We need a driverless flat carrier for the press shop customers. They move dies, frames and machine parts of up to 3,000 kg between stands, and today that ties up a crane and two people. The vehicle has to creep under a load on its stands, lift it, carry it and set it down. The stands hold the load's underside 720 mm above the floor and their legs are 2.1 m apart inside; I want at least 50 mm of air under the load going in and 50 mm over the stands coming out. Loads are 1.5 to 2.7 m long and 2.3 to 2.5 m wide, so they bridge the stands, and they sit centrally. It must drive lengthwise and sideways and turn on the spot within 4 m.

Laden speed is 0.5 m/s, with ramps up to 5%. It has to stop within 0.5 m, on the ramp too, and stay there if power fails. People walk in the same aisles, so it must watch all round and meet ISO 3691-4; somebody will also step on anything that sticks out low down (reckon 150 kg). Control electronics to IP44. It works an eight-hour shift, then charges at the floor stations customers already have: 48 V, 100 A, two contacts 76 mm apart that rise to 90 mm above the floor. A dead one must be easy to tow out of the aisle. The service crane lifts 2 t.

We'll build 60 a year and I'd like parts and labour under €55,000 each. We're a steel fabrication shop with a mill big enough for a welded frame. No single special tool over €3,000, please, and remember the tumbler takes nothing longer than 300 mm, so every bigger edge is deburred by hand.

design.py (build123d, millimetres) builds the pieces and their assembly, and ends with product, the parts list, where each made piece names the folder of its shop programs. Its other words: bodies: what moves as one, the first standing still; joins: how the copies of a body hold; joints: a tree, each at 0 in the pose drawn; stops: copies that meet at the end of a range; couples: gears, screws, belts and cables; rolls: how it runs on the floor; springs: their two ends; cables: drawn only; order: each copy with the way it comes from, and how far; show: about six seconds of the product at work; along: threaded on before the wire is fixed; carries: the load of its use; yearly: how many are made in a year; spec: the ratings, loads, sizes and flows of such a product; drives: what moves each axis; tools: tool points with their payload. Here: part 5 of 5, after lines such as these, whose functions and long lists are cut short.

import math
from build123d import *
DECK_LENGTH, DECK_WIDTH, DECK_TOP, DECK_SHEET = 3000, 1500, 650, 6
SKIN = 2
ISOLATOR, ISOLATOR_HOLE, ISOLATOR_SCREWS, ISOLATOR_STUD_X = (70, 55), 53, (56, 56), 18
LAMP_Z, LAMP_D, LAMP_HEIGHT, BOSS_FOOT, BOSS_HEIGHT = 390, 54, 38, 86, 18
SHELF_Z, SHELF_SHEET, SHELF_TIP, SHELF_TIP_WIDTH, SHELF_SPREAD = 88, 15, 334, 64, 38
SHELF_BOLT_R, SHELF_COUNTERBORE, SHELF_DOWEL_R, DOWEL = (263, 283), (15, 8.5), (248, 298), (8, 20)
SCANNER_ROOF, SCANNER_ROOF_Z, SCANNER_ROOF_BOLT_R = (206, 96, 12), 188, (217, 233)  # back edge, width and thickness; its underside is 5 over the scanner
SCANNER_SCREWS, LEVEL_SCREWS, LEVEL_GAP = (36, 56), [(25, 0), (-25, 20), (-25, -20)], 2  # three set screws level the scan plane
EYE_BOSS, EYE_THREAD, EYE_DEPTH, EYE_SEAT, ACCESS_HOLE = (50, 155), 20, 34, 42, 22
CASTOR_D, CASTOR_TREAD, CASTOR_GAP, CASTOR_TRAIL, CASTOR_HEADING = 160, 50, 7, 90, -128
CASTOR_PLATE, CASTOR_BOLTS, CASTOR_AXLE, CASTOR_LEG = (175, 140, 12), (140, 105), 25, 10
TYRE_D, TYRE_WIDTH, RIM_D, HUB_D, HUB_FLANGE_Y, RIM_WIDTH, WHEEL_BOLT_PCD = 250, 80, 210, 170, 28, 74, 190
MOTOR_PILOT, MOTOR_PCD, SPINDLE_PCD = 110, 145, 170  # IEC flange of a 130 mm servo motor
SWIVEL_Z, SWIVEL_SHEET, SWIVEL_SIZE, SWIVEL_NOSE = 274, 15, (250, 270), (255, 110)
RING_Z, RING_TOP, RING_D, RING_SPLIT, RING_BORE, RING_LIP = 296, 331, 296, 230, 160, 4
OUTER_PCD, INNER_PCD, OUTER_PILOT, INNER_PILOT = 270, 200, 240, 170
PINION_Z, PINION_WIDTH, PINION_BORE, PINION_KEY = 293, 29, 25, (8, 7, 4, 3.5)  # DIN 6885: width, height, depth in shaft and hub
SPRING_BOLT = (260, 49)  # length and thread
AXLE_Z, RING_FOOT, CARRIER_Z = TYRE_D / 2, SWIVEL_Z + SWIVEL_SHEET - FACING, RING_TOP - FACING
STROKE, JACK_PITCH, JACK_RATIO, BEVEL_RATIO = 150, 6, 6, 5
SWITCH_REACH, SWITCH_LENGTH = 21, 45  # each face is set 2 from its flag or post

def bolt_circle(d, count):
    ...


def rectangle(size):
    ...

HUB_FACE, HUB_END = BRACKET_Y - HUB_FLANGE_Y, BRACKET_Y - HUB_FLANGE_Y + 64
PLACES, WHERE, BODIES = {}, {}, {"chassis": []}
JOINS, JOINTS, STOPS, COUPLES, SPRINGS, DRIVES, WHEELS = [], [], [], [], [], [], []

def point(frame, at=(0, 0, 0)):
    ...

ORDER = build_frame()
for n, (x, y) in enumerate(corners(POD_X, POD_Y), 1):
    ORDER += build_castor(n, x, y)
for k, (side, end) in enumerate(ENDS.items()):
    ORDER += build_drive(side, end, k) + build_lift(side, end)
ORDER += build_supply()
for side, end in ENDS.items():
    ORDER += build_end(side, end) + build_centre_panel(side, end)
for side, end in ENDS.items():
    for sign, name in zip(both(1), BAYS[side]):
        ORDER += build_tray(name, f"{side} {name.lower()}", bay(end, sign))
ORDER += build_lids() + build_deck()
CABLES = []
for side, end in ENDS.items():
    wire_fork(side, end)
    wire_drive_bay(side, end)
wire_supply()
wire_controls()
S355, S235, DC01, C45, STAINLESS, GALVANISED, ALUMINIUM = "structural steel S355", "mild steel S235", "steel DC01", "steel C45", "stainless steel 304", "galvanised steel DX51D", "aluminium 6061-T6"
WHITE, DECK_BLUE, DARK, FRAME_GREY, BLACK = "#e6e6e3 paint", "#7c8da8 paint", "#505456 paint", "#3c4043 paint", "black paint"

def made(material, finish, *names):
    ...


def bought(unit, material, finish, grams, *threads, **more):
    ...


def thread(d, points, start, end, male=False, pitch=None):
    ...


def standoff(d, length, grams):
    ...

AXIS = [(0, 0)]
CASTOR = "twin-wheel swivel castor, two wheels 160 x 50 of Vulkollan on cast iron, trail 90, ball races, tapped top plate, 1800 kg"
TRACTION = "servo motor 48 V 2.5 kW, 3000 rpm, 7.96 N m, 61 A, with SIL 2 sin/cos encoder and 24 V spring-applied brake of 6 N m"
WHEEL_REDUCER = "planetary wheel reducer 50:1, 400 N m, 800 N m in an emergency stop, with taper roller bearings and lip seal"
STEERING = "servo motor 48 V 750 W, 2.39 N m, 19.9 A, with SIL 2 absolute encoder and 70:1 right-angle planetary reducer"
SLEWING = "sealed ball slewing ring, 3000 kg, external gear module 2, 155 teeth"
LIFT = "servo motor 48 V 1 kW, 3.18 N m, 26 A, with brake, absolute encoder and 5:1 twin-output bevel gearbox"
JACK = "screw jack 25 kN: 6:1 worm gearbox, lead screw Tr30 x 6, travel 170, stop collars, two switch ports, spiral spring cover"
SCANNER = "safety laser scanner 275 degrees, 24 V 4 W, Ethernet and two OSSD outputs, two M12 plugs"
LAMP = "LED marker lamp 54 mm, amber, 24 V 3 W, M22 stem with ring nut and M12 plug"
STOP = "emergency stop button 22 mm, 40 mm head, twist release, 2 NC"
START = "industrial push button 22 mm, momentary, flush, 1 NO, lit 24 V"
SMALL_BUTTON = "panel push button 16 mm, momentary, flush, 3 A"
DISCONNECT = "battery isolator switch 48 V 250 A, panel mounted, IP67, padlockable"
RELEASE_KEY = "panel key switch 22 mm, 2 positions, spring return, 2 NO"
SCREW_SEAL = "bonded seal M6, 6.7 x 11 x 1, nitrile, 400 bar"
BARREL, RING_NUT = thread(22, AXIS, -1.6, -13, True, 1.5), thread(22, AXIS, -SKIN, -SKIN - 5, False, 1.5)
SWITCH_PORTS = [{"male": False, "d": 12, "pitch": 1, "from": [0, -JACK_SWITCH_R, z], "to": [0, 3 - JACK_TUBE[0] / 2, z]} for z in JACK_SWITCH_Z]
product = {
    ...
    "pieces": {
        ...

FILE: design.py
        **made(DC01, FRAME_GREY, "Drive bulkhead", "Power bulkhead", "Control bulkhead"),
        **made(DC01, WHITE, "End cover", "Scanner cover", "Pod collar", "Door", "Centre panel", "Service panel", "Stop plate"),
        **made(S235, WHITE, "Cover former", "Cover strap"),
        **made(DC01, DARK, "Top cover", "Drive hatch", "Battery hatch", "Side cover", "Pod lid", "Antenna lid"),
        **made(DC01, BLACK, "Pan floor", "Pan wall"),
        **made("PET", "white plastic", "Pan liner"),
        **made("aluminium 5052-H32", "aluminium", "Pan lid"),
        **made(STAINLESS, "#969b9e paint", "Door strip", "Centre strip", "Side strip", "End strip", "Corner guard"),
        **made(STAINLESS, "#e8d83c paint", "Scanner guard"),
        **made(S355, "#e8d83c paint", "Scanner roof"),
        **made(ALUMINIUM, "aluminium", "Scanner shelf"),
        **made(ALUMINIUM, "#33383b paint", "Button plate"),
        **made("PA12", WHITE, "Lamp boss"),
        **made("PA12", "white plastic", "Lamp saddle", "Pinion hood", "Cable guide", "Cable clamp", "Exit clamp"),
        **made(S355, BLACK, "Carrier", "Swivel plate", "Wheel bracket", "Fork gusset", "Stop post", "Wheel rim"),
        **made("alloy steel 42CrMo4", "blackened steel", "Pinion"),
        **made("hardened shaft steel", "ground steel", "Suspension shaft"),
        **made(C45, "blackened steel", "Guide column", "Cross shaft"),
        **made(S235, "zinc steel", "Pinion washer", "Stop washer", "Spring seat"),
        **made("spring steel", "#2b5fa8 paint", "Suspension spring"),
        **made(GALVANISED, "zinc steel", "Drive tray", "Power tray", "Control tray"),
        **made("FR4", "green", "IO board"),
        "Castor plate": bought(CASTOR, "steel", "zinc steel", 3450, thread(12, rectangle(CASTOR_BOLTS), 0, -CASTOR_PLATE[2])),
        "Castor fork": bought(CASTOR, "steel", "zinc steel", 5600),
        "Castor wheel": bought(CASTOR, "polyurethane on cast iron", "#c9a878 plastic", 3700),
        "Traction motor": bought(TRACTION, "aluminium", BLACK, 8200),
        "Traction rotor": bought(TRACTION, "steel", "steel", 2600),
        "Reducer spindle": bought(WHEEL_REDUCER, "steel", "blackened steel", 7000, thread(10, bolt_circle(SPINDLE_PCD, 8), 0, 16)),
        "Reducer hub": bought(WHEEL_REDUCER, "ductile iron", BLACK, 8000, thread(8, bolt_circle(WHEEL_BOLT_PCD, 8), HUB_FACE, HUB_FACE - 12)),
        "Reducer input": bought(WHEEL_REDUCER, "steel", "steel", 800),
        "Tyre": bought("press-on tyre 250 x 80 x 210, antistatic polyurethane 93 Shore A on a steel band, under 10 megohm, 1500 kg", "polyurethane on steel", "#c9a878 plastic", 3200),
        "Slewing ring outer": bought(SLEWING, "alloy steel 42CrMo4", "blackened steel", 8400, thread(10, bolt_circle(OUTER_PCD, 8), RING_TOP, RING_TOP - 22)),
        "Slewing ring inner": bought(SLEWING, "alloy steel 42CrMo4", "steel", 6600, thread(10, bolt_circle(INNER_PCD, 8), RING_FOOT, RING_FOOT + 22)),
        "Steering reducer": bought(STEERING, "steel", "#c8361e paint", 4800),
        "Steering motor": bought(STEERING, "aluminium", BLACK, 2200),
        "Steering rotor": bought(STEERING, "steel", "steel", 700),
        "Steering output": bought(STEERING, "steel", "steel", 1200, thread(6, AXIS, PINION_Z - SWIVEL_Z + PINION_WIDTH - 0.5, PINION_Z - SWIVEL_Z + PINION_WIDTH - 16.5)),
        "Lift reducer": bought(LIFT, "cast iron", "#3f6fa6 paint", 3800),

        "Lift motor": bought(LIFT, "aluminium", BLACK, 3100),
        "Lift rotor": bought(LIFT, "steel", "steel", 1000),
        "Lift output": bought(LIFT, "steel", "steel", 950),
        "Jack housing": bought(JACK, "cast iron", "#3f6fa6 paint", 5600, SWITCH_PORTS),
        "Jack worm": bought(JACK, "steel", "steel", 520),
        "Jack wheel": bought(JACK, "bronze", "bronze", 750),
        "Jack screw": bought(JACK, "steel", "blackened steel", 2900),
        "Spiral cover": bought(JACK, "spring steel", "#141416 paint", 600),
        "Coupling": bought("jaw coupling 40 x 66 with clamp hubs, bores 20 with keyways, 21 N m", "aluminium", "aluminium", 170),
        "Battery": bought("LiFePO4 battery 48 V 200 Ah in a steel case, with BMS protection, thermistors, switched charging port and CAN", "steel", "#2f7d4a paint", 110000),
        "Charging contacts": bought("charging collector, 2 poles, 48 V 100 A", "copper", "copper", 900),
        "Antenna": bought("WLAN puck antenna 2.4 and 5 GHz", "ABS", "black plastic", 120),
        "Terminal block": bought("fused terminal block 48 V 125 A, ways of 80, 40 and 40 A, and 24 V, with bus, STO and encoder junction", "PA6", "grey plastic", 700),
        "Traction drive": bought("servo drive 48 V 70 A, 180 A peak, CANopen, STO, feed-through for encoder and brake", "aluminium", BLACK, 1900),
        "Brake relay": bought("safety relay 24 V, two channels, two force-guided contacts of 6 A in series, with feedback contact", "PA6", "yellow plastic", 190),
        "Servo drive": bought("servo drive 48 V 30 A, 80 A peak, CANopen, STO, brake output, limit inputs, encoder feed-through", "aluminium", BLACK, 1000),
        "Main fuse": bought("fuse 250 A 80 V DC in a covered holder", "PA6", "black plastic", 250),
        "Inlet fuse": bought("fuse 63 A 80 V DC in a covered holder", "PA6", "black plastic", 110),
        "Converter fuse": bought("fuse 20 A 80 V DC in a covered holder", "PA6", "black plastic", 70),
        "Isolator": bought(DISCONNECT, "PA6", "black plastic", 420, thread(4, rectangle(ISOLATOR_SCREWS), -SKIN, -SKIN - 10)),
        "Isolator knob": bought(DISCONNECT, "PA6", "red plastic", 35),
        "Busbar": bought("covered three-way busbar 48 V 250 A", "PA6", "red plastic", 300),
        "Service inlet": bought("touch-proof panel inlet with flap for a portable charger or rescue pack, 48 V 50 A, two pilot contacts, IP65", "PA6", "black plastic", 160),
        "Release body": bought(RELEASE_KEY, "PA6", "black plastic", 12, thread(22, AXIS, -2, -16, True, 1.5)),
        "Release lock": bought(RELEASE_KEY, "zinc", "chrome", 24),
        "Release nut": bought(RELEASE_KEY, "PA6", "grey plastic", 2.5, RING_NUT),
        "Release contacts": bought(RELEASE_KEY, "PA6", "grey plastic", 31),
        "Contactor": bought("DC contactor 48 V 250 A, coil 24 V, with mirror contact and precharge resistor", "PA6", "black plastic", 650),
        "Distribution block": bought("two-pole distribution block 48 V 250 A, two ways fused at 125 A", "PA6", "grey plastic", 1100),
        "Converter": bought("DC-DC converter 48 V to 24 V, 20 A", "aluminium", "aluminium", 1100),
        "Fused distributor": bought("distributor 24 V 20 A with eight electronic fuses of 1 to 6 A, and through terminals", "PA6", "grey plastic", 320),
        "Navigation computer": bought("fanless navigation computer 24 V 40 W, CAN, RS-485, Ethernet", "aluminium", "aluminium", 1900),
        "Safety controller": bought("safety controller 24 V 8 W, PL d, two-channel inputs, twelve safe outputs, monitor of speed and angle for four encoders", "PC", "yellow plastic", 800),
        "Ethernet switch": bought("Ethernet switch with WLAN client, 24 V 8 W", "aluminium", "#35506e paint", 550),
        "Inertial sensor": bought("inertial sensor, six axes, 24 V, CAN", "aluminium", "orange paint", 110),
        "Sounder": bought("warning sounder 24 V 2 W, 95 dB, IP65", "ABS", "black plastic", 130),
        "Scanner base": bought(SCANNER, "aluminium", "#f5d000 paint", 520, thread(5, rectangle(SCANNER_SCREWS), 0, 12)),
        "Scanner hood": bought(SCANNER, "PC", "#6e0f12 plastic", 140),
        "Scanner display": bought(SCANNER, "PC", "black plastic", 10),
        "Scanner plug": bought(SCANNER, "TPU", "black plastic", 12),
        "Limit switch": bought("inductive proximity switch M12 x 1, 4 mm, NPN NC, 24 V, with lock nut", "brass", "nickel", 30, thread(12, AXIS, 0, SWITCH_REACH, True, 1)),
        "Lamp": bought(LAMP, "PC", "#ff9a0a plastic", 70, thread(22, AXIS, -BOSS_HEIGHT, -BOSS_HEIGHT - 18, True, 1.5)),
        "Lamp nut": bought(LAMP, "PA6", "black plastic", 4, RING_NUT),
        "Stop body": bought(STOP, "PA6", "black plastic", 14, BARREL),
        "Stop head": bought(STOP, "PA6", "red plastic", 14),
        "Stop nut": bought(STOP, "PA6", "grey plastic", 4, RING_NUT),
        "Stop contacts": bought(STOP, "PA6", "grey plastic", 28),
        "Stop collar": bought("guard collar 52 x 12 for a 22 mm hole", "PA6", "black plastic", 8),
        "Start body": bought(START, "PA6", "#2f9a2a plastic", 12, BARREL),
        "Start cap": bought(START, "PC", "#4fe03c plastic", 2.5),
        "Start nut": bought(START, "PA6", "grey plastic", 3, RING_NUT),
        "Start contacts": bought(START, "PA6", "grey plastic", 30),
        "Small button body": bought(SMALL_BUTTON, STAINLESS, "stainless steel", 13.7, thread(16, AXIS, 0, -15, True, 1)),
        "Small button cap": bought(SMALL_BUTTON, STAINLESS, "stainless steel", 2.3),
        "Small button nut": bought(SMALL_BUTTON, "brass", "nickel", 2.4, thread(16, AXIS, -SKIN, -SKIN - 3, False, 1)),
        "Door pull": bought("snap-in flush pull 110 x 36 for a 100 x 22 cut-out, with two steel-sleeved screw holes", "PA6-GF30", "#26292b plastic", 27),
        "Panel tape": bought("self-adhesive foam tape 24 x 3, EPDM, 344 long, punched", "foam", "black foam", 4),
        "Pod cove": bought("self-adhesive flexible cove profile 25 x 25, 0.7 m, ends trimmed", "TPE", "#c4c5c3 plastic", 130, flexible=True),
        "Eye plug": bought("threaded blanking plug M20 with a flat head", "PA6", "#505456 plastic", 7, thread(EYE_THREAD, AXIS, 0, -12, True)),
        "Door seal": bought("self-adhesive hollow D seal 12 x 14, EPDM, 2.2 m", "rubber EPDM", "black rubber", 130),
        "Grommet": bought("rubber grommet, blind, for a 40 mm hole, 40 x 32, 2 mm panel", "rubber", "black rubber", 7.8, flexible=True),
        "Scanner grommet": bought("rubber grommet for a 20 mm hole, 20 x 15, 2 mm panel", "rubber", "black rubber", 2, flexible=True),
        "Cable entry": bought("rubber membrane grommet for a 90 x 120 window, 6 mm panel, IP54", "rubber", "black rubber", 32, flexible=True),
        "Shaft bush": bought("linear ball bush 40 x 60 x 80, standard, 2160 N", "bearing steel", "ground steel", 585),
        "Column bush": bought("wrapped composite bush 40 x 44 x 40", "mild steel strip with sintered bronze and PTFE lining", "tin-plated steel", 79),
        "Key": bought("parallel key DIN6885 A 6 x 6 x 20, steel C45", C45, "bright steel", 5.3),
        "Bonded seal ring": bought(SCREW_SEAL, "zinc steel", "zinc steel", 0.32),
        "Bonded seal lip": bought(SCREW_SEAL, "rubber", "black rubber", 0.023),
        "Cap nut": bought("low cap nut DIN 917 M6, plain steel", "mild steel S235", FRAME_GREY, 4.5, thread(6, AXIS, 0, 7)),
        "Board standoff": {"bought": "STANDOFF M3x10"},
        "Standoff M6x12": standoff(6, 12, 9),
        "Standoff M6x15": standoff(6, 15, 10.7),
        "Standoff M6x35": standoff(6, 35, 25),
        "Standoff M6x55": standoff(6, 55, 40),
        "Dowel": {"bought": f"ISO2338 {DOWEL[0]}x{DOWEL[1]}"},
        "Spring bolt": bought(f"hexagon bolt with plain shank, ISO 4014 M12 x {SPRING_BOLT[0]}", "steel", "zinc steel", 245, thread(12, AXIS, SPRING_BOLT[1] - SPRING_BOLT[0], -SPRING_BOLT[0], True)),
        "Set screw M5x16": {"bought": "ISO4026 M5x16"},
        "Washer M6": {"bought": "ISO7089 M6"},
        "Thick washer M6": bought("thick washer DIN 7349 M6, 6.4 x 17 x 3", "steel", "blackened steel", 4.6),
        "Washer M10": bought("large washer ISO 7093 M10, 10.5 x 30 x 2.5", "steel", "zinc steel", 12),
        "Washer M16": {"bought": "ISO7089 M16"},
        **{name: {"bought": "ISO10511 " + name.split()[-1]} for name in PLACES if name.startswith("Lock nut ")},
        **{name: {"bought": "CLINCH " + name.split()[-1]} for name in PLACES if name.startswith("Clinch nut ")},
        **{name: {"bought": "ISO4762 " + name.split()[-1]} for name in PLACES if name.startswith("Screw ")},
        **{name: {"bought": "ISO7380 " + name.split()[-1], "finish": "blackened steel"} for name in PLACES if name.startswith("Button screw ")},
    },
    "bodies": BODIES,
    "joins": JOINS,
    "joints": sorted(JOINTS, key=lambda j: j["name"] != "lift"),
    "stops": STOPS,
    "couples": COUPLES,
    "springs": SPRINGS,
    "drives": DRIVES,
    "rolls": {"along": [1, 0, 0], "wheels": WHEELS},
    "tools": [{"on": "Deck plate-1", "at": [0, 0, DECK_TOP], "payload_kg": 3000}],
    "carries": [{"on": ["Deck plate-1"], "newtons": 29400}],
    # Rails: 48 V 250 A from the battery through the main fuse and the isolator on the far side, which cuts off battery and service
    # inlet alike; the servo bus, 48 V 165 A, behind two contactors in series, the only plus on the distribution block; 24 V 20 A from
    # the converter, which is fed from the busbar between isolator and contactors through a 20 A fuse; 5 V 0.1 A on each I/O board.
    # The 24 V go by 2 x 4 mm2 (8 mm) to the fused distributor, and from there to the safety controller (4 A), the computer (4 A),
    # the Ethernet switch (1 A), each scanner (1 A, on cores of 0.34 mm2) and each drive tray (6 A, 2 x 1.5 mm2).
    # At each end two 25 mm2 cores (11 mm, 125 A fuse), that 24 V cable, a control cable (CAN, RS-485, two STO channels, the brake
    # relay's two coils and its feedback) and an encoder cable reach the terminal block. It feeds the traction drive by two 16 mm2
    # cores (10 mm, 80 A fuse) and each servo drive by 2 x 6 mm2 (12 mm, 40 A fuse); a 7 mm signal cable runs on from drive to drive.
    #   Traction motor, 61 A: traction drive, three 16 mm2 cores of 10 mm. Its safety encoder: the same drive, 9 mm cable.
    #   Its 24 V brake: two cores of that cable, fed only through both contacts of the brake relay (5 mm).
    #   Steering motor, 20 A: first servo drive, 10 mm cable. Its safety encoder: the same drive, 7 mm cable.
    #   Lift motor, 26 A, and its 24 V brake: second servo drive, 11 mm cable. Absolute encoder: the same drive, 7 mm cable.
    #   Two steering and two lift limit switches, 4 mm cables: through the I/O board's copper straight to the limit inputs of their
    #   drives, which stop by themselves; the board only listens. Two lamps: its outputs, 4 mm cables.
    # Four stop buttons, start, reset and pause buttons, the release key, the inlet's pilot, the scanners' OSSD outputs (through the
    # distributor's terminals) and both channels of the four safety encoders (5 mm from each drive, 8 mm from each end): safety
    # controller. It chooses the scanners' fields by speed and steering angle, and has others for the widest loads, for driving between a stand's legs and for the lift. At a stop the drives first brake on a watched ramp; at
    # standstill, or as soon as they leave that ramp, it takes their torque away, drops both brake relays and opens both contactors,
    # each coil on an output of its own. The spring brakes give 320 N m a wheel: under the 390 at which a tyre slides and the
    # reducer's 400, enough for one to hold the laden vehicle on a 5% ramp, and for both to stop it from 0.5 m/s in 0.11 m.
    # Release key: only an input. While it is held, the torque stays off and the brake relays close, so that the vehicle is pushed or
    # towed; letting go, a stop button, a scanner's field or more than 0.3 m/s drops them.
    # Service inlet: 48 V 50 A by two 10 mm2 cores (7 mm, 63 A fuse) to the battery's side of the isolator. It charges a flat battery
    # and runs controls and lift; while its pilot reports a plug, the traction drives get no torque.
    # Charging contacts: 48 V 100 A by two 25 mm2 cores (11 mm) to the battery's switched charging port.
    # Static charge leaves the frame through the two drive tyres, which their springs keep on the floor.
    # Scanners and antenna: Ethernet switch. Battery management, inertial sensor and sounder: navigation computer.
    # Nothing has a fan: a shut bay sheds its 80 W at most through its steel walls and the main beam, at 16 K over the room.
    "cables": CABLES,
    "order": ORDER,
    "show": [
        {"move": {f"castor {n}": -180 - CASTOR_HEADING for n in (1, 2, 3, 4)}, "seconds": 0.6},
        {"light": True, "move": {"roll": -400}, "seconds": 1},
        {"move": {"lift": STROKE}, "seconds": 1.3},
        {"move": {"roll": -1000}, "seconds": 1.3},
        {"move": {"lift": 0}, "seconds": 1.2},
        {"move": {"front steering": 90, "rear steering": 90}, "seconds": 1},
    ],
    # IP44 is the rating of the four side bays; wheel wells and the backs of the buttons are open to the floor
    "spec": {
        "grams": 1500000, "size": [None, None, DECK_TOP], "volts": 48, "ip": 44, "run_hours": 8,
        "loads": [
            {"on": "Deck plate-1", "newtons": 32400, "way": [0, 0, -1]},  # the proof load, 1.1 times the payload
            {"on": "Scanner shelf-1", "newtons": 1500, "way": [0, 0, -1], "at": point(WHERE["Scanner shelf-1"], (SHELF_TIP - 4, 0, SHELF_SHEET))},  # someone steps on it
            {"on": "Scanner roof-1", "newtons": 1500, "way": [0, 0, -1], "at": point(WHERE["Scanner roof-1"], (SHELF_TIP - 4, 0, SCANNER_ROOF[2]))},  # or on the roof
        ],
    },
}
